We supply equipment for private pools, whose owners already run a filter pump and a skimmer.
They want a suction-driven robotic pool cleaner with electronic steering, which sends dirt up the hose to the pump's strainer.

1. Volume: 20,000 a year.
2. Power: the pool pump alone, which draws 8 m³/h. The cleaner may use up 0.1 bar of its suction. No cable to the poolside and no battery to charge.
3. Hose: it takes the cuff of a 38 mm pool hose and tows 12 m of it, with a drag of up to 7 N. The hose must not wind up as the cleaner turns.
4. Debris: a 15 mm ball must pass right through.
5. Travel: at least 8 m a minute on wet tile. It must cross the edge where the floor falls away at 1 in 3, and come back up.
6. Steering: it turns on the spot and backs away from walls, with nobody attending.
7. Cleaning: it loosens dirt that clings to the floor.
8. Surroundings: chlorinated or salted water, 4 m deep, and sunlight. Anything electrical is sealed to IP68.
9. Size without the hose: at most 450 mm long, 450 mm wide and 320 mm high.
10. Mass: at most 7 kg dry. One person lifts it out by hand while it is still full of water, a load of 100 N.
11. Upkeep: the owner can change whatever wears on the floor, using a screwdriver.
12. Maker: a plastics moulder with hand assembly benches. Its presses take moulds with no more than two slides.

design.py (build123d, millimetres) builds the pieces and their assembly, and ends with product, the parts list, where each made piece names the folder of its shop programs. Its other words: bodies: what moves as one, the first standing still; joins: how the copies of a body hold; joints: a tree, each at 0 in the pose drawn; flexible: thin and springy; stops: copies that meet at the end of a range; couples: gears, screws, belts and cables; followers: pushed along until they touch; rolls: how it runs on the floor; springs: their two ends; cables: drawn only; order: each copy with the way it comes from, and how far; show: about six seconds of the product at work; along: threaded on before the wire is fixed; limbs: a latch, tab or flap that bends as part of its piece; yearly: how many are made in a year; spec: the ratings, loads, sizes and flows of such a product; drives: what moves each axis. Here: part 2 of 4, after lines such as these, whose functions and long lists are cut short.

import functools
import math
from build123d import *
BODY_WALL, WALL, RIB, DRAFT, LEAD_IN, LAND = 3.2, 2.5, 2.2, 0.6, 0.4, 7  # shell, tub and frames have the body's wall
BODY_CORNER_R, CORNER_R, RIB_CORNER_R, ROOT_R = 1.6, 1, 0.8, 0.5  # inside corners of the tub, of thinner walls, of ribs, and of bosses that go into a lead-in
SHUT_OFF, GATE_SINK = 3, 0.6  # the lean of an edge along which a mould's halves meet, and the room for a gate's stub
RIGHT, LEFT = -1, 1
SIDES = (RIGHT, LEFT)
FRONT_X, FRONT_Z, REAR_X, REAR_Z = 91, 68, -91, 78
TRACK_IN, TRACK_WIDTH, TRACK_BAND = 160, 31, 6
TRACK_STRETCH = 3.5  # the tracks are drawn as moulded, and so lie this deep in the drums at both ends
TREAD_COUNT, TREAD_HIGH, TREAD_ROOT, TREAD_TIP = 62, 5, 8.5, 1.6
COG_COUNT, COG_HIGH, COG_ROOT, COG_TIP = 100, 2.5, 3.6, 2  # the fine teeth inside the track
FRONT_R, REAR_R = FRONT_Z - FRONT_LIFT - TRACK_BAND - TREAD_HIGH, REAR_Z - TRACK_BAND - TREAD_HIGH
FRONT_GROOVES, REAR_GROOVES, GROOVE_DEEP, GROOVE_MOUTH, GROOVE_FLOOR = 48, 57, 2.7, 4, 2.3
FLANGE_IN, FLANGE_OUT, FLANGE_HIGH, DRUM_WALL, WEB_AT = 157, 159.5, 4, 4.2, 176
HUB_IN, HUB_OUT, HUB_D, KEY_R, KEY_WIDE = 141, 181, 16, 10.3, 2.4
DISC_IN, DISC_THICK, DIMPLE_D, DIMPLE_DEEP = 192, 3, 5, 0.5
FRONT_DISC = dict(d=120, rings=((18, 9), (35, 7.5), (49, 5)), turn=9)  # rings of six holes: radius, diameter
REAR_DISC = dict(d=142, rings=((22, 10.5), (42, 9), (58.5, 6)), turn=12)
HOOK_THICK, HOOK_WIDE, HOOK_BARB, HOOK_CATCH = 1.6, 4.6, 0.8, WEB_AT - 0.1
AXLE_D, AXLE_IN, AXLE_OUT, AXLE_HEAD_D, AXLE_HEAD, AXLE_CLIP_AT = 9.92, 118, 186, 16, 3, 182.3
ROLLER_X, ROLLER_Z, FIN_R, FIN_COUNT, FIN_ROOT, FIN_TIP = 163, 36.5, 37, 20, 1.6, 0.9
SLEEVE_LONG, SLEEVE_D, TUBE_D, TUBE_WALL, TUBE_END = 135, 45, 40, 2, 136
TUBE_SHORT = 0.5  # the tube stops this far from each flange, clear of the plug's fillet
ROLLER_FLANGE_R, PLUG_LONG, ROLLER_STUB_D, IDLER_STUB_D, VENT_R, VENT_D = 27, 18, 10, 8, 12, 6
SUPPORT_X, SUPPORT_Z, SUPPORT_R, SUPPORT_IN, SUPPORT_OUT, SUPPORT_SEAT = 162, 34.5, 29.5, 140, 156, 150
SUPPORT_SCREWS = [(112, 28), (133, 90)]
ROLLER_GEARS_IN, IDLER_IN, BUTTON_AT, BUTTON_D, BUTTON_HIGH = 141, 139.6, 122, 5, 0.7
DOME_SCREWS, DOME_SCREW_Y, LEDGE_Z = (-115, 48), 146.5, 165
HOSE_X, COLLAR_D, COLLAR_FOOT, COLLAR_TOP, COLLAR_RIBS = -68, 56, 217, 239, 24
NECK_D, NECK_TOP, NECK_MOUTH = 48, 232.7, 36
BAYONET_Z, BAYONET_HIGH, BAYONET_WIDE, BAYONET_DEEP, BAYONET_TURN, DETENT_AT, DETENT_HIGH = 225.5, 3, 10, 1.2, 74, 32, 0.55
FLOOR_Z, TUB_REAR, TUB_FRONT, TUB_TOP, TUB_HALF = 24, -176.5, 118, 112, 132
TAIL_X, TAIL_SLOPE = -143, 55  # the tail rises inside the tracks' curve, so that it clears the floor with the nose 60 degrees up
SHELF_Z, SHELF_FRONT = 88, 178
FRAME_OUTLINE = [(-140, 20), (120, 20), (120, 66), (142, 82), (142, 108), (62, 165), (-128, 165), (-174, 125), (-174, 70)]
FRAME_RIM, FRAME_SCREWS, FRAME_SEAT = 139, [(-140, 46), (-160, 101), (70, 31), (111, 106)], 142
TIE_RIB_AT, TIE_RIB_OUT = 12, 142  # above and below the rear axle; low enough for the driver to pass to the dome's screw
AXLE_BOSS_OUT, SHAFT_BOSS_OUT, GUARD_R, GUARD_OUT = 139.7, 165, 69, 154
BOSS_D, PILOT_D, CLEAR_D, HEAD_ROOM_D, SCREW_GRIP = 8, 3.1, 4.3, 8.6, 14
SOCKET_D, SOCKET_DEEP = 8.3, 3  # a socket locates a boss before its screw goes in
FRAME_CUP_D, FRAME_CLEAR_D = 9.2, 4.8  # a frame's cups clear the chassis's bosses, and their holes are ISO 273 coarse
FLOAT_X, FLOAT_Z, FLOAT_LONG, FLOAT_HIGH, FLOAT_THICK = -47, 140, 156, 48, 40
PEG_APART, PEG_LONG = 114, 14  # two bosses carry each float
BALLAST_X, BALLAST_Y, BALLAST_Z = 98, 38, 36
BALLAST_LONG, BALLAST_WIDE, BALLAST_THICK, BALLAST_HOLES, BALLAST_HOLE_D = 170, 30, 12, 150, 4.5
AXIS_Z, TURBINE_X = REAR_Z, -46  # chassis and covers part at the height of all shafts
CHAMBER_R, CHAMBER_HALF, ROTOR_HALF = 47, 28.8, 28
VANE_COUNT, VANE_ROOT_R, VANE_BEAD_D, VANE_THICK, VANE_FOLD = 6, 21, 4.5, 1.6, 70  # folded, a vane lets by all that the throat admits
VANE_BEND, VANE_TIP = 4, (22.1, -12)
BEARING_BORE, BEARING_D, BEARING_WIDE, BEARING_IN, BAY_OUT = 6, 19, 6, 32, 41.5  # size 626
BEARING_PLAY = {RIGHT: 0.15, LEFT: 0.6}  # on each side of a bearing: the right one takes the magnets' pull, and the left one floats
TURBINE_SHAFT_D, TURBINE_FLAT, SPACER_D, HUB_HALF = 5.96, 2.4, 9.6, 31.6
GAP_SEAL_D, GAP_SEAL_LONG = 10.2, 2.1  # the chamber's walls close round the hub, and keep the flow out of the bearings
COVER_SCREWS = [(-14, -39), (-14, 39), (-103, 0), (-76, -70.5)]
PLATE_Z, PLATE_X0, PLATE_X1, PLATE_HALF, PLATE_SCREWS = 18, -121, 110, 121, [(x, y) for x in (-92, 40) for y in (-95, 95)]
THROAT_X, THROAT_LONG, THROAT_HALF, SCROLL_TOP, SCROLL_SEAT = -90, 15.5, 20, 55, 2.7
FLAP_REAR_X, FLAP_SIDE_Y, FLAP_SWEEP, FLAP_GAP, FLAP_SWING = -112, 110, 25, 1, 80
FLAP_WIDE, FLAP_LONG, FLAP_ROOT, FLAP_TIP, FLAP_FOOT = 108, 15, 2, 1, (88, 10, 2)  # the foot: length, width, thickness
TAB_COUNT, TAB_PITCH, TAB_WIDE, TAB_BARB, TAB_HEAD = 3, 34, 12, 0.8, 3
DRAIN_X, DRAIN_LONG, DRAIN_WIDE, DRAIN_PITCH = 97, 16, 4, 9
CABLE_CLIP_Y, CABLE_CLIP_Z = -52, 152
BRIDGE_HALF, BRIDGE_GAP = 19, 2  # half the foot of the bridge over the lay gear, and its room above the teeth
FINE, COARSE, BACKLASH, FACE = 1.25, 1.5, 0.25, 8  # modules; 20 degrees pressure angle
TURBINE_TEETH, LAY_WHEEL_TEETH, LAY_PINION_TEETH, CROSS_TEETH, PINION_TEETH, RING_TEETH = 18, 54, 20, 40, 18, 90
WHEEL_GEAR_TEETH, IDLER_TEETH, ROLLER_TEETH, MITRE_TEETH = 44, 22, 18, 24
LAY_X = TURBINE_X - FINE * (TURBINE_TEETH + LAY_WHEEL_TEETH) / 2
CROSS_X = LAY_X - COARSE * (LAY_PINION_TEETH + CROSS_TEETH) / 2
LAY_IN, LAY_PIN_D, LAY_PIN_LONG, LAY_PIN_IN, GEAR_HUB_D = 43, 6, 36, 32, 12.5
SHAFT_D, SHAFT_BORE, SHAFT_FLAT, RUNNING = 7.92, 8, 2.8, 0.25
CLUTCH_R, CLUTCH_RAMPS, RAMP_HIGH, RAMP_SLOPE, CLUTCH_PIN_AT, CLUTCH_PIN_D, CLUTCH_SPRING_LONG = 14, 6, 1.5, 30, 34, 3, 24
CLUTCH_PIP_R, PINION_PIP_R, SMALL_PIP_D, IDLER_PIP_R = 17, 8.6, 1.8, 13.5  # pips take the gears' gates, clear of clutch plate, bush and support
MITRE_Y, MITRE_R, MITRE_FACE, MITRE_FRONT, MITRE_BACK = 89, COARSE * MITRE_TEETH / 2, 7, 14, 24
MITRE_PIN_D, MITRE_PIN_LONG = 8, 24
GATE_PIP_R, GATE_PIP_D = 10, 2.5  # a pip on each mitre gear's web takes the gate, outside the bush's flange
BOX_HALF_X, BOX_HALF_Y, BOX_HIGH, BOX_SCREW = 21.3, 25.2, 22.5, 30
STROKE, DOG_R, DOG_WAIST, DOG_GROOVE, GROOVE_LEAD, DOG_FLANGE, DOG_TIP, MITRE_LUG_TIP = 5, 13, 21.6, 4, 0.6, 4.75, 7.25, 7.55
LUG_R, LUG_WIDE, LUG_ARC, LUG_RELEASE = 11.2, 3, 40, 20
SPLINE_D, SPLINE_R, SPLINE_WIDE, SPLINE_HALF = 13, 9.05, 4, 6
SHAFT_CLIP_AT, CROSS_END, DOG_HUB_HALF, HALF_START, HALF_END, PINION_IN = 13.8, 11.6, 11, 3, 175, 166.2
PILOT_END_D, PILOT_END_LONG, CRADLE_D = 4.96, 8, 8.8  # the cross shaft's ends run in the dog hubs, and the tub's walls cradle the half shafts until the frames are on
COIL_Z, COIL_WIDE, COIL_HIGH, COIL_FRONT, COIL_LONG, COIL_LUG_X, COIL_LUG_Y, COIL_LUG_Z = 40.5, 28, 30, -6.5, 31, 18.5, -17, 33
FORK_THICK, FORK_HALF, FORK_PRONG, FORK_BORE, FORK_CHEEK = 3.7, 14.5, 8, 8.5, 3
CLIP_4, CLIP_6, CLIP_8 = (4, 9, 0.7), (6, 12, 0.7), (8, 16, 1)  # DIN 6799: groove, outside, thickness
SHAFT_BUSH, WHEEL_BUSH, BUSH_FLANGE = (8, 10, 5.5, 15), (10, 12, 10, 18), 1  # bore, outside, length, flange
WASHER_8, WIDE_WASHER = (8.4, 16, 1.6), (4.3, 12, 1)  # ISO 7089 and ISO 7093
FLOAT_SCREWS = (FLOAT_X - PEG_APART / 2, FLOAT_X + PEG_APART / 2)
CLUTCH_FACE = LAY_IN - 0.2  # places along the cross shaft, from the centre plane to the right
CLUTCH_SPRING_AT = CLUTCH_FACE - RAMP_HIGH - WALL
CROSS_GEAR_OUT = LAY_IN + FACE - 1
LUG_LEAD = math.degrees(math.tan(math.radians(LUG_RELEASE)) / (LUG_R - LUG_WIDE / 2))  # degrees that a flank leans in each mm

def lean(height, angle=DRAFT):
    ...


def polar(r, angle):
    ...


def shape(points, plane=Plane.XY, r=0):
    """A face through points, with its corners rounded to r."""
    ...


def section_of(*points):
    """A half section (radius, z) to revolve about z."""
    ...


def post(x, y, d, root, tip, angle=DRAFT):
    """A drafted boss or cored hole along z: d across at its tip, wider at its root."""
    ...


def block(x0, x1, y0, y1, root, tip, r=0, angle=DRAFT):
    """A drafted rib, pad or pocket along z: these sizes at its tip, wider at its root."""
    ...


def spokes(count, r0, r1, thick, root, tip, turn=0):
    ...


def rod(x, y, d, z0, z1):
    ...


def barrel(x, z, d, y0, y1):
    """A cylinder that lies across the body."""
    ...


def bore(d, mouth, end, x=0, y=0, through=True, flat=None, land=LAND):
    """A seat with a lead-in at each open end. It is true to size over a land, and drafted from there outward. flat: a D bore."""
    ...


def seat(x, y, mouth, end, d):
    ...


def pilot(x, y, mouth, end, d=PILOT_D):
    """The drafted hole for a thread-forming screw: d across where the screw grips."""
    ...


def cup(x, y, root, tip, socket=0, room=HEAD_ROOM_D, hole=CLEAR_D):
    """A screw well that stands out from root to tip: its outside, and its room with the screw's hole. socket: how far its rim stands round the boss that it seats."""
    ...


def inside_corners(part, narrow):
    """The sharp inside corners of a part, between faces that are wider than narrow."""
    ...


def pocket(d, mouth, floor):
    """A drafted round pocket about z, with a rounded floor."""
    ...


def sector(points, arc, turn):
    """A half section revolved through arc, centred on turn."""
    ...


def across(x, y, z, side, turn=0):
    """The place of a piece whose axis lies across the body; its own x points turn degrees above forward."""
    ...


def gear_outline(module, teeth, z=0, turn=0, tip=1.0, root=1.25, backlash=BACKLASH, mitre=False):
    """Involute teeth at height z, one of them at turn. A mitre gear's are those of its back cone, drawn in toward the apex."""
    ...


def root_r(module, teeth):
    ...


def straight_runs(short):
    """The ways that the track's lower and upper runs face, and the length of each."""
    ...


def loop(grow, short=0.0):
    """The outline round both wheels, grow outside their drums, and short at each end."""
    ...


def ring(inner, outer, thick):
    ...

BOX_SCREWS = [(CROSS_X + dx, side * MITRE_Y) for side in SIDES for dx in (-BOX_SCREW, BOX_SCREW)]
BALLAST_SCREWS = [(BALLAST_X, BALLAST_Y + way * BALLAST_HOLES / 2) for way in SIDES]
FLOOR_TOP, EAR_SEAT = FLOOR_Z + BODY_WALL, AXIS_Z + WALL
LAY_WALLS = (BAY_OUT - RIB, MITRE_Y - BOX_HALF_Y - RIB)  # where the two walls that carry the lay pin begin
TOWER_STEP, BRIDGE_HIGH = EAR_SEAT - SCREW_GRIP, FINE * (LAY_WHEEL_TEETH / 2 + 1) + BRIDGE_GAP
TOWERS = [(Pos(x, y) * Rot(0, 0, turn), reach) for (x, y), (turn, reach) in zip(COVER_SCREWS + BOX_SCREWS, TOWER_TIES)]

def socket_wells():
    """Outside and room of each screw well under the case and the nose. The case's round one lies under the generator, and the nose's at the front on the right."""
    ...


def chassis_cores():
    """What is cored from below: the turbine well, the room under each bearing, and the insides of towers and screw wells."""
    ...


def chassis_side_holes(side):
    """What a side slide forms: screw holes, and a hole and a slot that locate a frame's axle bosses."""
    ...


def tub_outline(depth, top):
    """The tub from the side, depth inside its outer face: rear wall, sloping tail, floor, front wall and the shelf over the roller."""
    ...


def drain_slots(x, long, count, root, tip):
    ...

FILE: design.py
def make_chassis():
    sole, bay, open_top = FLOOR_TOP - 0.5, BEARING_D / 2 + 0.5 + WALL, [(SHELF_FRONT + 5, SHELF_Z + BODY_WALL), (SHELF_FRONT + 5, TUB_TOP)]
    with BuildPart() as room:
        extrude(tub_outline(BODY_WALL, open_top), TUB_HALF, both=True)
        add(block(-200, 200, BODY_WALL - TUB_HALF + lean(TUB_TOP - sole), TUB_HALF - BODY_WALL - lean(TUB_TOP - sole), TUB_TOP, sole), mode=Mode.INTERSECT)
        flanks = room.faces().sort_by(Axis.Y)
        fillet([edge for edge in flanks[0].edges() + flanks[-1].edges() if edge.center().Z < TUB_TOP - 1 and edge.center().X < SHELF_FRONT], BODY_CORNER_R)
    with BuildPart() as fittings:
        # a box for each set of mitre gears
        for y, hollow in ((side * MITRE_Y, lean(AXIS_Z - FLOOR_TOP)) for side in SIDES):
            add(block(CROSS_X - BOX_HALF_X - RIB, CROSS_X + BOX_HALF_X + RIB, y - BOX_HALF_Y - RIB, y + BOX_HALF_Y + RIB, FLOOR_Z, AXIS_Z))
            add(block(CROSS_X - BOX_HALF_X + hollow, CROSS_X + BOX_HALF_X - hollow, y - BOX_HALF_Y + hollow, y + BOX_HALF_Y - hollow, AXIS_Z, FLOOR_Z), mode=Mode.SUBTRACT)
            add(post(CROSS_X, y, MITRE_PIN_D + 2 * WALL, FLOOR_Z, AXIS_Z - MITRE_BACK - 0.2))
        # screw towers: a hollow pedestal against a wall, and on it a boss with its tie rib
        for place, reach in TOWERS:
            add([place * block(-4.4, reach + 1, -4.4, 4.4, FLOOR_Z, TOWER_STEP), place * post(0, 0, BOSS_D, TOWER_STEP, EAR_SEAT), place * block(0, reach + 1, -0.8, 0.8, TOWER_STEP, AXIS_Z - 2)])
        extrude(tub_outline(BODY_WALL - 0.5, open_top), TUB_HALF, both=True, mode=Mode.INTERSECT)
    with BuildPart() as chassis:
        extrude(tub_outline(0, [(SHELF_FRONT, SHELF_Z), (SHELF_FRONT, SHELF_Z + BODY_WALL), (SHELF_FRONT - 3, SHELF_Z + 6), (TUB_FRONT, TUB_TOP)]), TUB_HALF, both=True)
        add(room.part, mode=Mode.SUBTRACT)
        # the turbine well, and a bay for each bearing
        add(block(TURBINE_X - CHAMBER_R - WALL, TURBINE_X + CHAMBER_R + WALL, -CHAMBER_HALF - WALL, CHAMBER_HALF + WALL, sole, AXIS_Z, WALL + CORNER_R))
        add(block(TURBINE_X - bay, TURBINE_X + bay, -BAY_OUT, BAY_OUT, sole, AXIS_Z))
        # the walls that carry the lay pin
        add(block(LAY_X - 17, TURBINE_X - bay + 1, -LAY_WALLS[0], -BAY_OUT, sole, AXIS_Z))
        add(block(CROSS_X + BOX_HALF_X + 1, LAY_X + 21, -LAY_WALLS[1], -LAY_WALLS[1] - RIB, sole, AXIS_Z))
        add(fittings.part)
        # screw wells and bosses
        add([outside for outside, _ in socket_wells()])
        add([*[post(x, y, BOSS_D, sole, FLOOR_Z + SCREW_GRIP + 1) for x, y in PLATE_SCREWS], *[post(x, y, BOSS_D, sole, BALLAST_Z) for x, y in BALLAST_SCREWS]])
        fillet(inside_corners(chassis.part, 2 * WALL), CORNER_R)
        add([across(0, 0, 0, RIGHT) * post(x, z, BOSS_D, way * (TUB_HALF - 1), way * FRAME_SEAT) for x, z in FRAME_SCREWS for way in SIDES])
        # ribs that stiffen floor and shelf
        add([block(x - 0.8, x + 0.8, 1.5 - TUB_HALF, TUB_HALF - 1.5, sole, FLOOR_TOP + 6) for x in (12, 78)])
        add([block(TUB_FRONT - 1, SHELF_FRONT - 4, y - 0.8, y + 0.8, SHELF_Z + 1, SHELF_Z + 8) for y in (-60, 0, 60)])
        add(chassis_cores(), mode=Mode.SUBTRACT)
        add([hole for side in SIDES for hole in chassis_side_holes(side)], mode=Mode.SUBTRACT)
        add([*[pilot(x, y, EAR_SEAT, EAR_SEAT - SCREW_GRIP) for x, y in COVER_SCREWS + BOX_SCREWS], *[pilot(x, y, BALLAST_Z, FLOOR_Z) for x, y in BALLAST_SCREWS],
             *[seat(CROSS_X, side * MITRE_Y, AXIS_Z - MITRE_BACK - 0.2, AXIS_Z - MITRE_FRONT - MITRE_PIN_LONG - 0.5, MITRE_PIN_D - 0.08) for side in SIDES]], mode=Mode.SUBTRACT)
        # the lower halves of the seats, with a lead-in for the bushes, and a cradle for each half shaft
        add(turbine_seats(), mode=Mode.SUBTRACT)
        with BuildSketch(Plane.XZ):
            with Locations((CROSS_X, AXIS_Z)):
                Circle(SHAFT_BUSH[1] / 2)
                Trapezoid(SHAFT_BUSH[1] + 2, 1.6, 45, align=(Align.CENTER, Align.MIN), rotation=180)
        extrude(amount=MITRE_Y + BOX_HALF_Y + 4, both=True, mode=Mode.SUBTRACT)
        for y0, y1 in ((side * (TUB_HALF - 6), side * (TUB_HALF + 1)) for side in SIDES):
            add([block(CROSS_X - CRADLE_D / 2, CROSS_X + CRADLE_D / 2, y0, y1, TUB_TOP, AXIS_Z, angle=3), barrel(CROSS_X, AXIS_Z, CRADLE_D, y0, y1)], mode=Mode.SUBTRACT)
        # drains
        add([*drain_slots(TAIL_X + 5, 24, 11, FLOOR_Z + 20, FLOOR_Z), *drain_slots(DRAIN_X, DRAIN_LONG, 7, FLOOR_TOP, FLOOR_Z),
             *[post(CROSS_X + 6, side * MITRE_Y + dy, 8, FLOOR_TOP, FLOOR_Z) for side in SIDES for dy in (-16, 16)]], mode=Mode.SUBTRACT)
    return chassis.part


def turbine_seats():
    """The seats that chassis and turbine cover share: a close bore round each end of the hub, two bearings between shoulders, and the lay pin."""
    with BuildPart() as seats:
        add(barrel(TURBINE_X, AXIS_Z, GAP_SEAL_D, -BEARING_IN, BEARING_IN))
        for side, play in BEARING_PLAY.items():
            add(barrel(TURBINE_X, AXIS_Z, BEARING_D - 4, side * (CHAMBER_HALF + GAP_SEAL_LONG), side * (BAY_OUT + 1)))
            add(barrel(TURBINE_X, AXIS_Z, BEARING_D, side * (BEARING_IN - play), side * (BEARING_IN + BEARING_WIDE + play)))
    return [seats.part, barrel(LAY_X, AXIS_Z, LAY_PIN_D, -LAY_PIN_IN + 0.2, -LAY_PIN_IN - LAY_PIN_LONG - 0.3)]


def ear(x, y, z):
    """A cover's screw lug, and the socket under it that the tower's top locates."""
    return post(x, y, BOSS_D + 2 * RIB + 0.3, z, z + 2 * WALL), post(x, y, BOSS_D + 0.25, z, z + WALL) + rod(x, y, CLEAR_D, z, z + 2 * WALL)


def hood(grow):
    """The upper half of the turbine chamber, grow outside its wet face."""
    r, half = CHAMBER_R + grow, CHAMBER_HALF + grow
    with BuildPart() as body:
        with BuildSketch(Plane.XZ):
            with BuildLine():
                Polyline((TURBINE_X, AXIS_Z + r), (TURBINE_X - r + lean(r), AXIS_Z + r), (TURBINE_X - r, AXIS_Z), (TURBINE_X + r, AXIS_Z))
                RadiusArc((TURBINE_X + r, AXIS_Z), (TURBINE_X, AXIS_Z + r), -r)
            make_face()
        extrude(amount=half + 1, both=True)
        add(block(-200, 200, lean(r + 1) - half, half - lean(r + 1), AXIS_Z, AXIS_Z + r + 1), mode=Mode.INTERSECT)
        fillet([edge for edge in body.edges() if edge.center().Z > AXIS_Z + 1 and (abs(edge.center().Y) > 1 or edge.center().X < HOSE_X)], CORNER_R + grow)
    return body.part


def gear_bridge(grow):
    """The bridge over the lay gear, grow outside its inner face. Its open ends lean."""
    high = BRIDGE_HIGH + grow
    with BuildPart() as bridge:
        add(block(LAY_X - 2 * BRIDGE_HALF, LAY_X + 2 * BRIDGE_HALF, grow - BAY_OUT - lean(high), -LAY_WALLS[1] - grow + lean(high), AXIS_Z, AXIS_Z + high))
        fillet(bridge.edges().group_by(Axis.Z)[-1].sort_by(SortBy.LENGTH)[-2:], CORNER_R + grow)
        with BuildSketch(Plane.XZ):
            with Locations((LAY_X, AXIS_Z)):
                Trapezoid(2 * BRIDGE_HALF, high + 1, 90 - SHUT_OFF, align=(Align.CENTER, Align.MIN))
        extrude(amount=MITRE_Y, mode=Mode.INTERSECT)
    return bridge.part


def cover_room():
    """The water's way through the cover, and the room under its bridge and in the cable's post."""
    roof = AXIS_Z + CHAMBER_R
    return [hood(0) + Pos(HOSE_X, 0) * pocket(NECK_D - 2 * WALL, roof - 8, NECK_TOP - WALL),
            gear_bridge(0) + post(LAY_X, CABLE_CLIP_Y, CLEAR_D, AXIS_Z + BRIDGE_HIGH - 1, CABLE_CLIP_Z - SCREW_GRIP)]


def bayonet_groove():
    """The collar's lugs drop through two notches, and turn past a detent up to a stop."""
    root, (x, y) = NECK_D / 2 - BAYONET_DEEP, polar(NECK_D / 2 - BAYONET_DEEP + DETENT_HIGH, DETENT_AT)
    with BuildPart() as groove:
        with BuildSketch(Plane.XY.offset(BAYONET_Z - 0.2)):
            Circle(NECK_D / 2 + 1)
            Rectangle(COLLAR_D, 2, mode=Mode.SUBTRACT)
            with PolarLocations(0, 2):
                Polygon((x, y - 2), (x, y), polar(root - 0.3, DETENT_AT + 8), align=None, mode=Mode.SUBTRACT)
        extrude(amount=BAYONET_HIGH + 0.25)
        add(block(-BAYONET_WIDE / 2 - 0.5, BAYONET_WIDE / 2 + 0.5, -COLLAR_D / 2, COLLAR_D / 2, NECK_TOP, BAYONET_Z))
        add(rod(0, 0, 2 * root, COLLAR_FOOT, NECK_TOP), mode=Mode.SUBTRACT)
    return Pos(HOSE_X, 0) * groove.part


def make_turbine_cover():
    roof, bridge = AXIS_Z + CHAMBER_R + WALL, AXIS_Z + BRIDGE_HIGH + RIB
    with BuildPart() as caps:
        add([barrel(TURBINE_X, AXIS_Z, BEARING_D + 2 * WALL + 1, -BAY_OUT, BAY_OUT), barrel(LAY_X, AXIS_Z, LAY_PIN_D + 2 * WALL, -CHAMBER_HALF - 1, -LAY_PIN_IN - LAY_PIN_LONG - WALL)])
        add(block(-200, 200, -100, 100, AXIS_Z - 20, AXIS_Z), mode=Mode.SUBTRACT)
    with BuildPart() as cover:
        add(hood(WALL))
        add([post(HOSE_X, 0, NECK_D, roof - 1, COLLAR_FOOT), rod(HOSE_X, 0, NECK_D, COLLAR_FOOT, NECK_TOP)])
        fillet(inside_corners(cover.part, 1), CORNER_R)
        chamfer(cover.edges().sort_by(Axis.Z)[-1], 0.6)
        add(bayonet_groove(), mode=Mode.SUBTRACT)
        with BuildSketch(Plane.XY.offset(AXIS_Z)):  # the flange
            with Locations((TURBINE_X, 0)):
                RectangleRounded(2 * CHAMBER_R + 12, 2 * CHAMBER_HALF + 12, 4)
            add(shape([(LAY_X - BRIDGE_HALF, -BAY_OUT), (TURBINE_X, -BAY_OUT), (TURBINE_X, -CHAMBER_HALF), (LAY_X - BRIDGE_HALF, -CHAMBER_HALF)]))
            add(shape([(LAY_X - 9, -LAY_WALLS[1] - 11), (LAY_X + 15, -LAY_WALLS[1] - 11), (LAY_X + 15, -LAY_WALLS[1]), (LAY_X - 9, -LAY_WALLS[1])]))
        extrude(amount=WALL)
        fillet(inside_corners(cover.part, WALL).group_by(Axis.Z)[0], CORNER_R)
        # a bridge over the lay gear holds its pin down
        add(gear_bridge(RIB))
        add([caps.part, post(LAY_X, CABLE_CLIP_Y, BOSS_D + 0.5, bridge - 1, CABLE_CLIP_Z)])
        fillet(inside_corners(cover.part, 2 * WALL), CORNER_R)
        add([ear(x, y, AXIS_Z)[0] for x, y in COVER_SCREWS])
        add(cover_room(), mode=Mode.SUBTRACT)
        add([rod(HOSE_X, 0, NECK_MOUTH, COLLAR_FOOT, NECK_TOP), pilot(LAY_X, CABLE_CLIP_Y, CABLE_CLIP_Z, CABLE_CLIP_Z - SCREW_GRIP), *[ear(x, y, AXIS_Z)[1] for x, y in COVER_SCREWS]], mode=Mode.SUBTRACT)
        add(turbine_seats(), mode=Mode.SUBTRACT)
    return cover.part


def selector_room(grow=0.0):
    x, y, high = BOX_HALF_X + grow, BOX_HALF_Y + grow, BOX_HIGH + grow
    with BuildPart() as room:
        add(block(lean(high) - x, x - lean(high), lean(high) - y, y - lean(high), 0, high, 1.5 + grow))
        fillet(room.faces().sort_by(Axis.Z)[-1].edges(), CORNER_R + grow)
    return room.part


def make_selector_cover():
    """Caps a set of mitre gears and carries its solenoid; its own y points outward."""
    top, lugs = BOX_HIGH + RIB, [(way * COIL_LUG_X, COIL_LUG_Y) for way in SIDES]
    with BuildPart() as cover:
        add(selector_room(RIB))
        add([ear(way * BOX_SCREW, 0, 0)[0] for way in SIDES] + [block(-BOX_SCREW, BOX_SCREW, -4, 4, 0, WALL)])
        add([post(x, y, BOSS_D, BOX_HIGH, COIL_LUG_Z) for x, y in lugs])
        add(selector_room(), mode=Mode.SUBTRACT)
        add([ear(way * BOX_SCREW, 0, 0)[1] for way in SIDES] + [pilot(x, y, COIL_LUG_Z, BOX_HIGH) for x, y in lugs], mode=Mode.SUBTRACT)
        add(barrel(0, 0, SHAFT_BUSH[1], -40, 40), mode=Mode.SUBTRACT)
        add(block(-FORK_HALF - 1, FORK_HALF + 1, -5.5, 5.5, top + 1, BOX_HIGH - 1, 1), mode=Mode.SUBTRACT)  # the fork's slot
    return cover.part


def scroll(grow, root, tip):
    """The block that fills the bottom of the turbine well, grow outside it."""
    x, y = CHAMBER_R - 0.6 + grow, CHAMBER_HALF - 0.4 + grow
    return block(TURBINE_X - x, TURBINE_X + x, -y, y, root, tip, 1)


def scroll_cores():
    """The throat, and the hollow under the floor of the turbine chamber."""
    with BuildPart() as hollow:
        add(scroll(-RIB, PLATE_Z, SCROLL_TOP - BODY_WALL))
        add(barrel(TURBINE_X, AXIS_Z, 2 * (CHAMBER_R + RIB), -40, 40), mode=Mode.SUBTRACT)
        fillet(hollow.edges().filter_by(GeomType.ELLIPSE).sort_by(SortBy.LENGTH)[-4:], CORNER_R)
        add(scroll(SCROLL_SEAT - RIB, PLATE_Z, FLOOR_Z - RIB))
        add(block(THROAT_X - 10, THROAT_X + THROAT_LONG + RIB + 0.3, -THROAT_HALF - RIB - 0.3, THROAT_HALF + RIB + 0.3, SCROLL_TOP, PLATE_Z, 3), mode=Mode.SUBTRACT)
    throat = block(THROAT_X, THROAT_X + THROAT_LONG, -THROAT_HALF, THROAT_HALF, PLATE_Z, SCROLL_TOP, 3)
    return [hollow.part, throat - barrel(TURBINE_X, AXIS_Z, 2 * CHAMBER_R, -40, 40), *[cup(x, y, PLATE_Z, FLOOR_Z)[1] for x, y in PLATE_SCREWS]]


def flap_places():
    """Two flaps at the rear, two in front and two on each side; a flap's own x runs along it."""
    step, start = FLAP_WIDE + FLAP_GAP, FLAP_REAR_X + FLAP_ROOT / 2 + FLAP_GAP / 2
    back, inward = polar(FLAP_WIDE / 2, 90 - FLAP_SWEEP)
    half = [(FLAP_REAR_X, step / 2, 90), (start + 2 * FLAP_WIDE - back, FLAP_SIDE_Y - FLAP_ROOT / 2 - FLAP_GAP - inward, 90 - FLAP_SWEEP),
            *[(start + FLAP_WIDE / 2 + k * step, FLAP_SIDE_Y, 0) for k in range(2)]]
    return [Location((x, side * y, PLATE_Z), (0, 0, side * turn)) for x, y, turn in half for side in SIDES]


def make_inlet_plate():
    sole = PLATE_Z + WALL
    with BuildPart() as plate:
        add(block(PLATE_X0, PLATE_X1, -PLATE_HALF, PLATE_HALF, FLOOR_Z, PLATE_Z, 8, 3))
        add(block(PLATE_X0 + RIB, PLATE_X1 - RIB, RIB - PLATE_HALF, PLATE_HALF - RIB, FLOOR_Z, sole, 8 - RIB, 3), mode=Mode.SUBTRACT)
        add([scroll(0, sole - 0.5, SCROLL_TOP), scroll(SCROLL_SEAT, sole - 0.5, FLOOR_Z)])  # suction draws its shoulder tight against the belly
        add(barrel(TURBINE_X, AXIS_Z, 2 * CHAMBER_R, -40, 40), mode=Mode.SUBTRACT)
        add([cup(x, y, PLATE_Z, FLOOR_Z)[0] for x, y in PLATE_SCREWS])
        fillet(plate.edges().filter_by_position(Axis.Z, sole - 0.1, sole + 0.1), CORNER_R)
        with BuildSketch(Plane.XY.offset(PLATE_Z)):  # slots for the flaps' tabs
            with Locations(*[Pos(0, 0, -PLATE_Z) * place for place in flap_places()]):
                with GridLocations(TAB_PITCH, 1, TAB_COUNT, 1):
                    Rectangle(TAB_WIDE + 0.6, FLAP_ROOT + 0.2)
        extrude(amount=WALL, mode=Mode.SUBTRACT)
        add(drain_slots(DRAIN_X, DRAIN_LONG, 7, sole, PLATE_Z), mode=Mode.SUBTRACT)  # ahead of the flaps
        add(scroll_cores(), mode=Mode.SUBTRACT)
    return plate.part


def make_skirt_flap():
    """Its foot lies under the plate, at z = 0, and three barbed tabs snap through it."""
    (foot_long, foot_wide, foot), half = FLAP_FOOT, FLAP_ROOT / 2
    with BuildPart() as flap:
        with BuildSketch(Plane.YZ):
            Polygon((-half, 0), (-half, -foot), (-FLAP_TIP / 2, -FLAP_LONG), (FLAP_TIP / 2, -FLAP_LONG), (half, -foot), (half, 0), align=None)
        extrude(amount=FLAP_WIDE / 2, both=True)
        Box(foot_long, foot_wide, foot, align=(Align.CENTER, Align.CENTER, Align.MAX))
        tab = [(half, 0), (half, WALL), (half + TAB_BARB, WALL), (half + TAB_BARB, WALL + 0.6), (half / 2, WALL + TAB_HEAD)]
        with BuildSketch(*[Plane.YZ.offset(TAB_PITCH * (k - (TAB_COUNT - 1) / 2)) for k in range(TAB_COUNT)]):
            Polygon(*tab, *[(-y, z) for y, z in tab[::-1]], align=None)
        extrude(amount=TAB_WIDE / 2, both=True)
    return flap.part


def make_ballast():
    with BuildPart() as bar:
        with BuildSketch():
            Rectangle(BALLAST_WIDE, BALLAST_LONG)
        extrude(amount=BALLAST_THICK)
        with GridLocations(1, BALLAST_HOLES, 1, 2):
            Hole(BALLAST_HOLE_D / 2)
    return bar.part


def make_float():
    with BuildPart() as foam:
        with BuildSketch():
            RectangleRounded(FLOAT_LONG, FLOAT_HIGH, 7)
        extrude(amount=FLOAT_THICK, taper=1.5)
        fillet(foam.faces().sort_by(Axis.Z)[-1].edges(), 4)
        for x in (-PEG_APART / 2, PEG_APART / 2):  # a hole for the boss, and a well for screw and washer
            add([bore(BOSS_D + 0.4, 0, PEG_LONG, x, through=False, land=1), post(x, 0, WIDE_WASHER[1] + 1, FLOAT_THICK, PEG_LONG)], mode=Mode.SUBTRACT)
    return foam.part


# ================================================================ side frames and roller supports

def ledge_holes():
    return [barrel(x, DOME_SCREW_Y, CLEAR_D, LEDGE_Z - 4, LEDGE_Z) for x in DOME_SCREWS]


def make_right_frame():
    face, axles = TUB_HALF + BODY_WALL, ((FRONT_X, FRONT_Z), (REAR_X, REAR_Z))
    with BuildPart() as frame:
        outline = shape(FRAME_OUTLINE, Plane.XY.offset(TUB_HALF), 6)
        extrude(outline, FRAME_RIM - TUB_HALF, dir=(0, 0, 1), taper=DRAFT)
        extrude(Pos(0, 0, FRAME_RIM - TUB_HALF) * Face(outline.outer_wire().offset_2d(-2)), FRAME_RIM - face, dir=(0, 0, -1), taper=DRAFT, mode=Mode.SUBTRACT)
        for x, z in axles:
            add([post(x, z, AXLE_HEAD_D, TUB_HALF, AXLE_IN), post(x, z, AXLE_HEAD_D, TUB_HALF, AXLE_BOSS_OUT), *[Pos(x, z) * rib for rib in spokes(6, 7, 32, 1.6, face - 0.5, FRAME_RIM - 0.5, 30)]])
        add([post(CROSS_X, AXIS_Z, SHAFT_BUSH[3] - 0.5, face - 0.5, SHAFT_BOSS_OUT), block(CROSS_X - 0.8, CROSS_X + 0.8, AXIS_Z - 18, AXIS_Z + 18, face - 0.5, GUARD_OUT)])
        add(Pos(REAR_X, REAR_Z) * sector([(GUARD_R, face - 0.5), (GUARD_R + 2.4, face - 0.5), (GUARD_R + 2.1, GUARD_OUT), (GUARD_R + 0.3, GUARD_OUT)], 90, 0))
        add([block(CROSS_X, REAR_X + GUARD_R, z - RIB / 2, z + RIB / 2, face - 0.5, TIE_RIB_OUT) for z in (REAR_Z - TIE_RIB_AT, REAR_Z + TIE_RIB_AT)])
        add([cup(x, z, TUB_HALF, FRAME_SEAT + WALL)[0] for x, z in FRAME_SCREWS] + [post(x, z, BOSS_D, face - 0.5, SUPPORT_SEAT) for x, z in SUPPORT_SCREWS])
        fillet(frame.edges().filter_by_position(Axis.Z, face - 0.1, face + 0.1), RIB_CORNER_R)
        for x in DOME_SCREWS:  # a ledge for each of the dome's feet, on two cheeks, with a socket
            extrude(shape([(LEDGE_Z, face - 0.5), (LEDGE_Z, GUARD_OUT), (LEDGE_Z - WALL + 0.1, GUARD_OUT), (LEDGE_Z - WALL - 0.1, face - 0.5)], Plane.YZ.offset(x)), 6.5, both=True)
            add([block(x + way * 6, x + way * 7.6, LEDGE_Z - 12, LEDGE_Z - 0.5, face - 0.5, GUARD_OUT) for way in SIDES])
            add(Location((x, LEDGE_Z, DOME_SCREW_Y), (-90, 0, 0)) * (post(0, 0, SOCKET_D + 3.6, 0, SOCKET_DEEP) - seat(0, 0, SOCKET_DEEP, 0, SOCKET_D + 0.3)))
        for x in FLOAT_SCREWS:
            add(post(x, FLOAT_Z, BOSS_D, TUB_HALF, TUB_HALF - PEG_LONG) - pilot(x, FLOAT_Z, TUB_HALF - PEG_LONG, TUB_HALF))
        fillet(inside_corners(frame.part, 2 * WALL).filter_by_position(Axis.Z, TUB_HALF - 0.1, TUB_HALF + 0.1), ROOT_R)
        add([bore(AXLE_D - 0.08, AXLE_IN, AXLE_BOSS_OUT, x, z) for x, z in axles], mode=Mode.SUBTRACT)
        add(frame_cores(), mode=Mode.SUBTRACT)
        add([seat(CROSS_X, AXIS_Z, SHAFT_BOSS_OUT, SHAFT_BOSS_OUT - 6, SHAFT_BUSH[1]), *[pilot(x, z, SUPPORT_SEAT, face) for x, z in SUPPORT_SCREWS], *ledge_holes()], mode=Mode.SUBTRACT)
    return frame.part


def frame_cores():
    """What is cored from the inner face: the half shaft's tunnel, and the cups over the chassis's bosses."""
    return [post(CROSS_X, AXIS_Z, SHAFT_BORE + 1, TUB_HALF, SHAFT_BOSS_OUT - 6), *[cup(x, z, TUB_HALF, FRAME_SEAT + WALL, room=FRAME_CUP_D, hole=FRAME_CLEAR_D)[1] for x, z in FRAME_SCREWS]]


def make_left_frame():
    with BuildPart() as frame:
        add(make_right_frame())
        mirror(about=Plane.XY, mode=Mode.REPLACE)
    return frame.part


def idler_centre():
    """Where the idler meshes with both the wheel's gear and the roller's."""
    near, far = COARSE * (WHEEL_GEAR_TEETH + IDLER_TEETH) / 2, COARSE * (IDLER_TEETH + ROLLER_TEETH) / 2
    dx, dz = ROLLER_X - FRONT_X, ROLLER_Z - FRONT_Z
    x, z = polar(near, math.degrees(math.atan2(dz, dx) + math.acos((near ** 2 + dx ** 2 + dz ** 2 - far ** 2) / (2 * near * math.hypot(dx, dz)))))
    return FRONT_X + x, FRONT_Z + z


def support_outline(grow, z):
    """Round about the roller, and tapering back to the two screws."""
    circles = [(Vector(SUPPORT_X, SUPPORT_Z), SUPPORT_R + grow), *[(Vector(at), 10 + grow) for at in SUPPORT_SCREWS[::-1]]]
    normals = [math.degrees(math.atan2(b.Y - a.Y, b.X - a.X) - math.acos((r - s) / (b - a).length)) for (a, r), (b, s) in zip(circles, circles[1:] + circles[:1])]
    arcs = [[centre + Vector(*polar(r, a0 + (a1 - a0) % 360 * k / 2), z) for k in range(3)] for (centre, r), a0, a1 in zip(circles, normals[-1:] + normals, normals)]
    return Face(Wire([edge for arc, after in zip(arcs, arcs[1:] + arcs[:1]) for edge in (Edge.make_three_point_arc(*arc), Edge.make_line(arc[2], after[0]))]))


def wheel_gear_room():
    return post(FRONT_X, FRONT_Z, COARSE * (WHEEL_GEAR_TEETH + 2) + 3, SUPPORT_OUT + 1, SUPPORT_IN - 1, SHUT_OFF)


def support_cores():
    return [cup(x, z, SUPPORT_OUT, SUPPORT_SEAT)[1] for x, z in SUPPORT_SCREWS]


def roller_support(idler):
    face, shoulder, taper = SUPPORT_OUT - WALL, ROLLER_GEARS_IN + FACE + 0.8, lean(SUPPORT_OUT - SUPPORT_IN, 1.5)
    stubs = [(ROLLER_X, ROLLER_Z, ROLLER_STUB_D, TUBE_END - 3)] + [(*idler_centre(), IDLER_STUB_D, SUPPORT_IN - 0.5)] * idler
    with BuildPart() as support:
        loft([support_outline(0, SUPPORT_IN), support_outline(-taper, SUPPORT_OUT)], ruled=True)
        fillet(support.faces().sort_by(Axis.Z)[-1].edges(), 2)
        loft([support_outline(-RIB, SUPPORT_IN), support_outline(-RIB - taper, face)], ruled=True, mode=Mode.SUBTRACT)
        fillet(support.edges().filter_by_position(Axis.Z, face - 0.1, face + 0.1), CORNER_R)
        add([cup(x, z, SUPPORT_OUT, SUPPORT_SEAT, SOCKET_DEEP)[0] for x, z in SUPPORT_SCREWS])
        add(wheel_gear_room(), mode=Mode.SUBTRACT)
        for x, z, d, tip in stubs:
            end = d / 2 - lean(shoulder - tip)
            add(Pos(x, z) * Solid.revolve(section_of((0, face + 0.5), (d / 2 + 1.2, face + 0.5), (d / 2 + 1.1, shoulder), (d / 2, shoulder), (end, tip + LEAD_IN), (end - LEAD_IN, tip), (0, tip)), 360, Axis.Z))
            add(post(x, z, d - 4, tip, face), mode=Mode.SUBTRACT)
        add(support_cores(), mode=Mode.SUBTRACT)
    return support.part


def make_right_support():
    return roller_support(idler=True)


def make_left_support():
    with BuildPart() as support:
        add(roller_support(idler=False))
        mirror(about=Plane.XY, mode=Mode.REPLACE)
    return support.part


# ================================================================ wheels, tracks and roller

FRONT_PITCH_R, REAR_PITCH_R = FRONT_R + TRACK_BAND / 2, REAR_R + TRACK_BAND / 2  # the middle of the band keeps its length as it bends
LOW_RUN, TOP_RUN, STRAIGHT_RUN = straight_runs(TRACK_STRETCH)
RUNS = [FRONT_PITCH_R * math.radians(TOP_RUN - LOW_RUN), STRAIGHT_RUN, REAR_PITCH_R * math.radians(360 + LOW_RUN - TOP_RUN), STRAIGHT_RUN]
COG_PITCH = sum(RUNS) / COG_COUNT
FIRST_COG = RUNS[0] + RUNS[1] + REAR_PITCH_R * math.radians(180 - TOP_RUN)  # straight behind the rear axle
FRONT_TURN = math.degrees(((FIRST_COG + FRONT_PITCH_R * math.radians(LOW_RUN) + COG_PITCH / 2) % COG_PITCH - COG_PITCH / 2) / FRONT_PITCH_R)


def along_track(s):
    """The place on the track's inner face that lies s along its band from under the front axle; its x points outward."""
    s %= sum(RUNS)
    if s < RUNS[0] + RUNS[1]:
        return Pos(FRONT_X - TRACK_STRETCH, FRONT_Z) * Rot(0, 0, LOW_RUN + math.degrees(min(s, RUNS[0]) / FRONT_PITCH_R)) * Pos(FRONT_R, max(s - RUNS[0], 0))
    s -= RUNS[0] + RUNS[1]
    return Pos(REAR_X + TRACK_STRETCH, REAR_Z) * Rot(0, 0, TOP_RUN + math.degrees(min(s, RUNS[2]) / REAR_PITCH_R)) * Pos(REAR_R, max(s - RUNS[2], 0))


def make_track():
    tread = shape([(1, -TREAD_ROOT / 2), (TRACK_BAND - 0.3, -TREAD_ROOT / 2), (TRACK_BAND + TREAD_HIGH, -TREAD_TIP / 2), (TRACK_BAND + TREAD_HIGH, TREAD_TIP / 2), (TRACK_BAND - 0.3, TREAD_ROOT / 2), (1, TREAD_ROOT / 2)])
    cog = shape([(-COG_HIGH, -COG_TIP / 2), (0.1, -COG_ROOT / 2), (0.1, COG_ROOT / 2), (-COG_HIGH, COG_TIP / 2)])
    with BuildPart() as track:
        with BuildSketch():
            add(loop(TRACK_BAND, TRACK_STRETCH))
            add(loop(0, TRACK_STRETCH), mode=Mode.SUBTRACT)
            add([along_track(sum(RUNS) * k / TREAD_COUNT) * tread for k in range(TREAD_COUNT)])
            add([along_track(FIRST_COG + k * COG_PITCH) * cog for k in range(COG_COUNT)])
        extrude(amount=TRACK_WIDTH / 2, both=True)
    return track.part


def drum_outline(r, grooves, z):
    """The grooved drum at z; it tapers away from its flange."""
    shrink, edges = lean(z - FLANGE_OUT), []

    def point(radius, k, width):
        return Vector(*polar(radius - shrink, 180 + 360 * k / grooves + math.degrees((width / 2 + math.copysign(shrink, width) * 0.75) / radius)), z)

    for k in range(grooves):
        groove = [point(r, k, -GROOVE_MOUTH), point(r - GROOVE_DEEP, k, -GROOVE_FLOOR), point(r - GROOVE_DEEP, k, GROOVE_FLOOR), point(r, k, GROOVE_MOUTH)]
        edges += [Edge.make_line(a, b) for a, b in zip(groove, groove[1:])]
        edges.append(Edge.make_three_point_arc(groove[3], Vector(*polar(r - shrink, 180 + 360 * (k + 0.5) / grooves), z), point(r, k + 1, -GROOVE_MOUTH)))
    return Face(Wire(edges))


def hook_places(disc):
    """Three of the disc's inner holes have a snap hook on their outer side."""
    return [Rot(0, 0, disc["turn"] + 30 + 120 * k) * Pos(disc["rings"][0][0], 0) for k in range(3)]


def hook_taper(disc):
    """The width of a snap hook, which narrows toward its tip."""
    return block(0, disc["rings"][0][1], -HOOK_WIDE / 2, HOOK_WIDE / 2, DISC_IN, HOOK_CATCH - 3, angle=SHUT_OFF)

def wheel(r, grooves, disc, ring_gear):
    inner, hub, face, hole = r - DRUM_WALL, HUB_D / 2, WEB_AT + WALL, disc["rings"][0][1] / 2
    with BuildPart() as drum:
        loft([drum_outline(r, grooves, z) for z in (FLANGE_OUT, DISC_IN)], ruled=True)
        add(rod(0, 0, 2 * (r + FLANGE_HIGH), FLANGE_IN, FLANGE_OUT))
        add([pocket(2 * inner, FLANGE_IN, WEB_AT), pocket(2 * inner - 0.4, DISC_IN, face)], mode=Mode.SUBTRACT)
        add([post(0, 0, HUB_D, WEB_AT, HUB_IN), post(0, 0, HUB_D + 0.6, face, HUB_OUT)])
        fillet(drum.edges().filter_by(GeomType.CIRCLE).sort_by_distance((0, 0, WEB_AT))[0], CORNER_R)
        add(spokes(6, hub - 1, inner + 0.5, 1.6, face, HUB_OUT, disc["turn"]))
        add(spokes(3, hub - 1, KEY_R + 2.5, KEY_WIDE - 0.4, WEB_AT, ROLLER_GEARS_IN + FACE + 0.3, disc["turn"] + 90))
        if ring_gear:
            with BuildPart():
                add(post(0, 0, FINE * (RING_TEETH + 2.5) + 2 * RIB, WEB_AT, WEB_AT - FACE))
                extrude(gear_outline(FINE, RING_TEETH, WEB_AT - FACE, tip=1.25, root=0.9, backlash=-BACKLASH), FACE, dir=(0, 0, 1), mode=Mode.SUBTRACT)
        else:  # keys for the gear that drives the roller
            add(spokes(3, hub - 1, KEY_R, KEY_WIDE - 0.6, ROLLER_GEARS_IN + FACE + 1, HUB_IN, disc["turn"] + 90))
        add([seat(0, 0, HUB_IN, HUB_IN + 10, WHEEL_BUSH[1]), seat(0, 0, HUB_OUT, HUB_OUT - 10, WHEEL_BUSH[1]), post(0, 0, WHEEL_BUSH[0] + 1, HUB_IN + 10, HUB_OUT - 10)], mode=Mode.SUBTRACT)
        add([place * sector([(hole - 0.25, WEB_AT), (hole + HOOK_THICK + 1.4, WEB_AT), (hole + HOOK_THICK + 1.4, face), (hole - 0.25, face)], 100, 0) for place in hook_places(disc)], mode=Mode.SUBTRACT)
        with BuildSketch(Plane.XY.offset(WEB_AT)):  # drains
            with PolarLocations(disc["rings"][1][0], 6, disc["turn"] + 30):
                Circle(disc["rings"][1][1] / 2 + 1)
        extrude(amount=WALL, mode=Mode.SUBTRACT)
    return drum.part


def make_front_wheel():
    return wheel(FRONT_R, FRONT_GROOVES, FRONT_DISC, ring_gear=False)


def make_rear_wheel():
    return wheel(REAR_R, REAR_GROOVES, REAR_DISC, ring_gear=True)


def wheel_disc(r, disc):
    hole, spigot, catch = disc["rings"][0][1] / 2, r - DRUM_WALL - 0.3, HOOK_CATCH
    neck = hole - lean(DISC_IN - catch)
    hook = [(hole, DISC_IN), (hole + HOOK_THICK + 0.2, DISC_IN), (hole + HOOK_THICK - 0.1, catch - 3), (hole + 0.2, catch - 3), (neck - HOOK_BARB, catch - 0.7), (neck - HOOK_BARB, catch), (neck, catch)]
    with BuildPart() as cap:
        with BuildSketch(Plane.XY.offset(DISC_IN)):
            Circle(disc["d"] / 2)
        extrude(amount=DISC_THICK)
        fillet(cap.edges().sort_by(Axis.Z)[-1], 1.2)
        add(post(0, 0, DIMPLE_D - 2 * DIMPLE_DEEP, DISC_IN + DISC_THICK, DISC_IN + DISC_THICK - DIMPLE_DEEP, 45), mode=Mode.SUBTRACT)
        lip = [(spigot - 1.8, DISC_IN), (spigot, DISC_IN), (spigot - 0.1, DISC_IN - 3.4), (spigot - 0.5, DISC_IN - 4), (spigot - 1.6, DISC_IN - 4)]
        add([Rot(0, 0, disc["turn"] + 30 + 60 * k) * (sector(lip, 60, 0) & block(0, r, -0.3 * r, 0.3 * r, DISC_IN, DISC_IN - 4)) for k in range(6)])  # centre it in the drum
        add([rod(*polar(radius, disc["turn"] + turn + 60 * k), d, DISC_IN, DISC_IN + DISC_THICK) for (radius, d), turn in zip(disc["rings"], (30, 30, 0)) for k in range(6)], mode=Mode.SUBTRACT)
        add([place * (sector(hook, 140, 0) & hook_taper(disc)) for place in hook_places(disc)])
    return cap.part


def make_front_disc():
    return wheel_disc(FRONT_R, FRONT_DISC)


def make_rear_disc():
    return wheel_disc(REAR_R, REAR_DISC)


def clip_groove(clip, face, d):
    """The groove of an E-clip whose lower side lies at face."""
    return rod(0, 0, d + 1, face - 0.025, face + clip[2] + 0.025) - rod(0, 0, clip[0], face - 1, face + 2)


def axle_profile():
    r, head, long = AXLE_D / 2, AXLE_HEAD_D / 2, AXLE_OUT - AXLE_IN
    return [(0, -AXLE_HEAD), (head - 0.5, -AXLE_HEAD), (head, 0.5 - AXLE_HEAD), (head, 0), (r + 0.3, 0), (r, 0.3), (r, long - 0.6), (r - 0.6, long), (0, long)]


def make_axle():
    with BuildPart() as axle:
        revolve(section_of(*axle_profile()), Axis.Z)
        add(clip_groove(CLIP_8, AXLE_CLIP_AT - AXLE_IN, AXLE_D), mode=Mode.SUBTRACT)
    return axle.part


def make_roller_tube():
    with BuildPart() as tube:
        add(Pos(0, 0, TUBE_SHORT) * ring(TUBE_D - 2 * TUBE_WALL, TUBE_D, 2 * (TUBE_END - TUBE_SHORT)))
        with BuildSketch(Plane.YZ):
            with Locations((0, TUBE_END - BUTTON_AT), (0, TUBE_END + BUTTON_AT)):
                Circle(BUTTON_D / 2)
        extrude(amount=TUBE_D, both=True, mode=Mode.SUBTRACT)
    return tube.part


def make_roller_sleeve():
    with BuildPart() as sleeve:
        with BuildSketch():
            Circle(SLEEVE_D / 2)
            with PolarLocations(0, FIN_COUNT):
                Polygon((SLEEVE_D / 2 - 1, -FIN_ROOT / 2), (FIN_R, -FIN_TIP / 2), (FIN_R, FIN_TIP / 2), (SLEEVE_D / 2 - 1, FIN_ROOT / 2), align=None)
            Circle(TUBE_D / 2 - 0.45, mode=Mode.SUBTRACT)  # stretched over the tube
        extrude(amount=SLEEVE_LONG)
    return sleeve.part


def roller_end(gear):
    plug, face, top, hub = TUBE_D / 2 - TUBE_WALL - 0.2, TUBE_END + WALL, ROLLER_GEARS_IN + FACE, ROLLER_STUB_D / 2 + RIB
    nose, tip = TUBE_END - PLUG_LONG, TUBE_D / 2 - TUBE_WALL + BUTTON_HIGH
    with BuildPart() as end:
        revolve(section_of((0, nose), (plug - 0.6, nose), (plug, nose + 1), (plug, TUBE_END), (ROLLER_FLANGE_R, TUBE_END), (ROLLER_FLANGE_R, face), (0, face)), Axis.Z)
        fillet(inside_corners(end.part, WALL), CORNER_R)
        with BuildPart():  # two buttons, each on a finger between slits, snap into the tube's holes
            with BuildSketch(Plane.YZ):
                with Locations((0, BUTTON_AT)):
                    Circle(BUTTON_D / 2 - 0.12)
            extrude(amount=tip, both=True)
            revolve(section_of((0, nose), (plug - 0.6, nose), (tip, BUTTON_AT + 0.5), (tip, TUBE_END), (0, TUBE_END)), Axis.Z, mode=Mode.INTERSECT)
        with BuildSketch(Plane.XY.offset(nose)):
            with PolarLocations(0, 2):
                Polygon((plug - 5, 3.7), (tip, 3.5), (tip, 7), (plug - 1.6, 5.5), (plug - 5, 5.3), align=None)
            mirror(about=Plane.XZ)
        extrude(amount=PLUG_LONG, mode=Mode.SUBTRACT)
        add(pocket(2 * (plug - RIB), nose, TUBE_END), mode=Mode.SUBTRACT)
        if gear:
            add(spur(COARSE, ROLLER_TEETH, face, face + FACE, 2 * hub, face - WALL))
        add([post(0, 0, 2 * hub, face, top + 0.5), post(0, 0, 2 * hub, TUBE_END, TUBE_END - 3)])
        add(bore(ROLLER_STUB_D + RUNNING, top + 0.5, TUBE_END - 3), mode=Mode.SUBTRACT)
        if not gear:
            fillet(end.edges().filter_by(GeomType.CIRCLE).filter_by_position(Axis.Z, face - 0.1, face + 0.1).sort_by(SortBy.RADIUS)[0], CORNER_R)
            with BuildSketch(Plane.XY.offset(TUBE_END)):  # vents, through which the tube floods and drains
                with PolarLocations(VENT_R, 4, 45):
                    Circle(VENT_D / 2)
            extrude(amount=WALL, both=True, mode=Mode.SUBTRACT)
    return end.part


def make_roller_gear_end():
    return roller_end(gear=True)


def make_roller_plain_end():
    return roller_end(gear=False)


# ================================================================ turbine and gears

def spur(module, teeth, z0, z1, hub_d, web, turn=0):
    """A moulded gear from z0 to z1: rim, hub, and a web from web to web + WALL."""
    inside = 2 * (root_r(module, teeth) - RIB)
    with BuildPart() as gear:
        extrude(gear_outline(module, teeth, z0, turn), z1 - z0, dir=(0, 0, 1))
        for mouth, floor in ((z0, max(web, z0)), (z1, web + WALL)):
            if mouth != floor:
                add(post(0, 0, inside, mouth, floor) - post(0, 0, hub_d, floor, mouth), mode=Mode.SUBTRACT)
    return gear.part


def make_turbine_hub():
    def opening(z, grow):
        lip = VANE_THICK / 2 + 0.03 + grow
        back = Vector(polar(lip, -90 - VANE_FOLD))
        knee = back + Vector(polar(3.4, -VANE_FOLD))
        return shape([(0, lip), back, knee, knee + Vector(polar(3, -VANE_FOLD - 30)), (7, -7), (7, lip)], Plane.XY.offset(z))

    with BuildPart() as hub:
        add([post(0, 0, SPACER_D, 0, HUB_HALF), *spokes(VANE_COUNT, 3, VANE_ROOT_R, 2, 0, ROTOR_HALF)])
        with PolarLocations(VANE_ROOT_R, VANE_COUNT):
            add(post(0, 0, VANE_BEAD_D + 4.2, 0, ROTOR_HALF))
            add(post(0, 0, VANE_BEAD_D + RUNNING, ROTOR_HALF, 0), mode=Mode.SUBTRACT)
            add(Solid.make_loft([opening(0, 0).outer_wire(), opening(ROTOR_HALF, lean(ROTOR_HALF)).outer_wire()], ruled=True), mode=Mode.SUBTRACT)
        add(post(0, 0, 2 * VANE_ROOT_R + VANE_BEAD_D + 2.6, 0, BEARING_IN), mode=Mode.INTERSECT)  # blunt lips
        mirror(about=Plane.XY)
        add(bore(BEARING_BORE, -HUB_HALF, HUB_HALF, flat=TURBINE_FLAT + 0.04, land=5), mode=Mode.SUBTRACT)
    return hub.part


def vane_line():
    return Edge.make_tangent_arc((VANE_BEND, 0), (1, 0), VANE_TIP)


def make_vane():
    with BuildPart() as vane:
        with BuildSketch():
            Circle(VANE_BEAD_D / 2)
            Rectangle(VANE_BEND, VANE_THICK, align=(Align.MIN, Align.CENTER))
            SlotArc(vane_line(), VANE_THICK)
            with Locations((GATE_SINK - VANE_BEAD_D / 2, 0)):  # a flat keeps the gate's stub and the parting line off the hub
                Rectangle(VANE_BEAD_D, VANE_BEAD_D, align=(Align.MAX, Align.CENTER), mode=Mode.SUBTRACT)
        extrude(amount=ROTOR_HALF, both=True)
    return vane.part


def make_turbine_pinion():
    top = LAY_IN + 2 * FACE + 0.5
    with BuildPart() as pinion:
        add(spur(FINE, TURBINE_TEETH, top - FACE, top, SPACER_D, top - FACE))
        add(post(0, 0, SPACER_D, top - FACE, BEARING_IN + BEARING_WIDE))
        add(bore(BEARING_BORE, top, BEARING_IN + BEARING_WIDE, flat=TURBINE_FLAT + 0.04), mode=Mode.SUBTRACT)
    return pinion.part


def make_lay_gear():
    middle, hub = LAY_IN + FACE, LAY_PIN_D + 2 * RIB
    with BuildPart() as gear:
        add(spur(FINE, LAY_WHEEL_TEETH, middle, middle + FACE, hub, middle, 180 / LAY_WHEEL_TEETH))
        extrude(gear_outline(COARSE, LAY_PINION_TEETH, LAY_IN), FACE, dir=(0, 0, 1))
        add(post(0, 0, 2 * (root_r(COARSE, LAY_PINION_TEETH) - RIB), LAY_IN, middle), mode=Mode.SUBTRACT)
        add([post(0, 0, hub, middle, BAY_OUT + GATE_SINK), post(0, 0, hub, middle + FACE, LAY_WALLS[1] - 0.4)])
        fillet(inside_corners(gear.part, 2 * RIB), CORNER_R)
        add(bore(LAY_PIN_D + RUNNING, BAY_OUT + GATE_SINK, LAY_WALLS[1] - 0.4), mode=Mode.SUBTRACT)
    return gear.part


def ramps(root, tip, turn):
    """The slip clutch's face teeth."""
    pitch, run, found = 360 / CLUTCH_RAMPS, lean(RAMP_HIGH / 2, 90 - RAMP_SLOPE), []
    for k in range(CLUTCH_RAMPS):
        rings = []
        for r in (CLUTCH_R - 4.5, CLUTCH_R - 0.8):
            half = r * math.tan(math.radians(pitch / 4)) - 0.04
            rings.append(Wire.make_polygon([(r, -half - run, root), (r, half + run, root), (r, half - run, tip), (r, run - half, tip)]))
        found.append(Rot(0, 0, turn + k * pitch) * Solid.make_loft(rings, ruled=True))
    return found


def make_clutch_gear():
    with BuildPart() as gear:
        add(spur(COARSE, CROSS_TEETH, CLUTCH_FACE, CROSS_GEAR_OUT, GEAR_HUB_D, CLUTCH_FACE, 180 / CROSS_TEETH))
        add(spokes(6, GEAR_HUB_D / 2 - 1, root_r(COARSE, CROSS_TEETH) - 1, 1.6, CLUTCH_FACE + WALL, CROSS_GEAR_OUT - 1.5))
        add([*ramps(CLUTCH_FACE, CLUTCH_FACE - RAMP_HIGH, 0), post(CLUTCH_PIP_R, 0, GATE_PIP_D, CLUTCH_FACE, CLUTCH_FACE - RAMP_HIGH)])
        add(bore(SHAFT_D + RUNNING, CLUTCH_FACE, CROSS_GEAR_OUT), mode=Mode.SUBTRACT)
    return gear.part


def make_clutch_plate():
    face, end = CLUTCH_FACE - RAMP_HIGH, CLUTCH_PIN_AT - 3.5
    with BuildPart() as plate:
        add([rod(0, 0, 2 * CLUTCH_R, CLUTCH_SPRING_AT, face), post(0, 0, GEAR_HUB_D - 0.2, CLUTCH_SPRING_AT, end), *ramps(face, CLUTCH_FACE, 180 / CLUTCH_RAMPS)])
        add(bore(SHAFT_D + RUNNING, face, end), mode=Mode.SUBTRACT)
        add(block(-8, 8, -CLUTCH_PIN_D / 2 - 0.03, CLUTCH_PIN_D / 2 + 0.03, end, CLUTCH_SPRING_AT - 0.5), mode=Mode.SUBTRACT)  # the cross pin's slot
    return plate.part


def lugs(root, tip, turn):
    """Two dog teeth. The load on their leaning flanks offsets its own friction, so that under 6 N shift the dog even while the clutch slips."""
    def outline(z, middle):
        half, grow = LUG_ARC / 2 + LUG_LEAD * abs(z - tip), lean(z - tip)
        outer, inner = ([Vector(*polar(r, middle + way * half), z) for way in (-1, 0, 1)] for r in (LUG_R + grow, LUG_R - LUG_WIDE - grow))
        return Wire([Edge.make_three_point_arc(*outer), Edge.make_line(outer[2], inner[2]), Edge.make_three_point_arc(*inner[::-1]), Edge.make_line(inner[0], outer[0])])

    return [Solid.make_loft([outline(root, middle), outline(tip, middle)], ruled=True) for middle in (turn, turn + 180)]


def mitre_gear(flat=None, dogs=True):
    """Its apex is the origin, and its back lies toward +z."""
    rise, toe = COARSE * math.sqrt(0.5), 1 - MITRE_FACE / (MITRE_R * math.sqrt(2))
    heel_tip, heel_root = Vector(MITRE_R + rise, MITRE_R - rise), Vector(MITRE_R - 1.25 * rise, MITRE_R + 1.25 * rise)
    out, hub = Vector(0.3, -0.3), GEAR_HUB_D / 2
    with BuildPart() as gear:
        loft([gear_outline(COARSE, MITRE_TEETH, z, mitre=True, backlash=0.3) for z in (MITRE_R * toe - 2, MITRE_R + 3)], ruled=True)
        revolve(section_of((0, MITRE_FRONT), (2 * MITRE_R * toe - MITRE_FRONT, MITRE_FRONT), heel_tip * toe + out, heel_tip + out, heel_root - out * 2, (heel_root.X - 2.4, heel_root.Y + 0.6),
                           (heel_root.X - 4.6, MITRE_FRONT + 3), (0, MITRE_FRONT + 3)), Axis.Z, mode=Mode.INTERSECT)
        add([post(0, 0, 2 * hub, MITRE_FRONT + 1, MITRE_BACK), post(GATE_PIP_R, 0, GATE_PIP_D, MITRE_FRONT + 1, MITRE_BACK)])
        if dogs:
            add(lugs(MITRE_FRONT, MITRE_LUG_TIP, 90))
        add(bore(SHAFT_BORE, MITRE_BACK, MITRE_FRONT, flat=flat) if flat else bore(SHAFT_BORE + 0.2, MITRE_BACK, MITRE_FRONT), mode=Mode.SUBTRACT)
    return gear.part


def make_forward_mitre():
    return mitre_gear(flat=SHAFT_FLAT + 0.04)


def make_reverse_mitre():
    return mitre_gear()


def make_idler_mitre():
    return mitre_gear(dogs=False)


def make_dog_hub():
    """Sits on the half shaft's flat, between its shoulder and the cross shaft's, whose end runs in it. The dog slides on its two splines."""
    half, step = DOG_HUB_HALF - 0.1, -HALF_START - 0.2
    with BuildPart() as hub:
        add([post(0, 0, SPLINE_D - 0.2, 0, half), *spokes(2, 0, SPLINE_R, SPLINE_WIDE, 0, SPLINE_HALF, 90)])
        mirror(about=Plane.XY)
        add([bore(SHAFT_BORE, half, step, through=False, flat=SHAFT_FLAT + 0.04), seat(0, 0, -half, step, PILOT_END_D + RUNNING)], mode=Mode.SUBTRACT)
    return hub.part
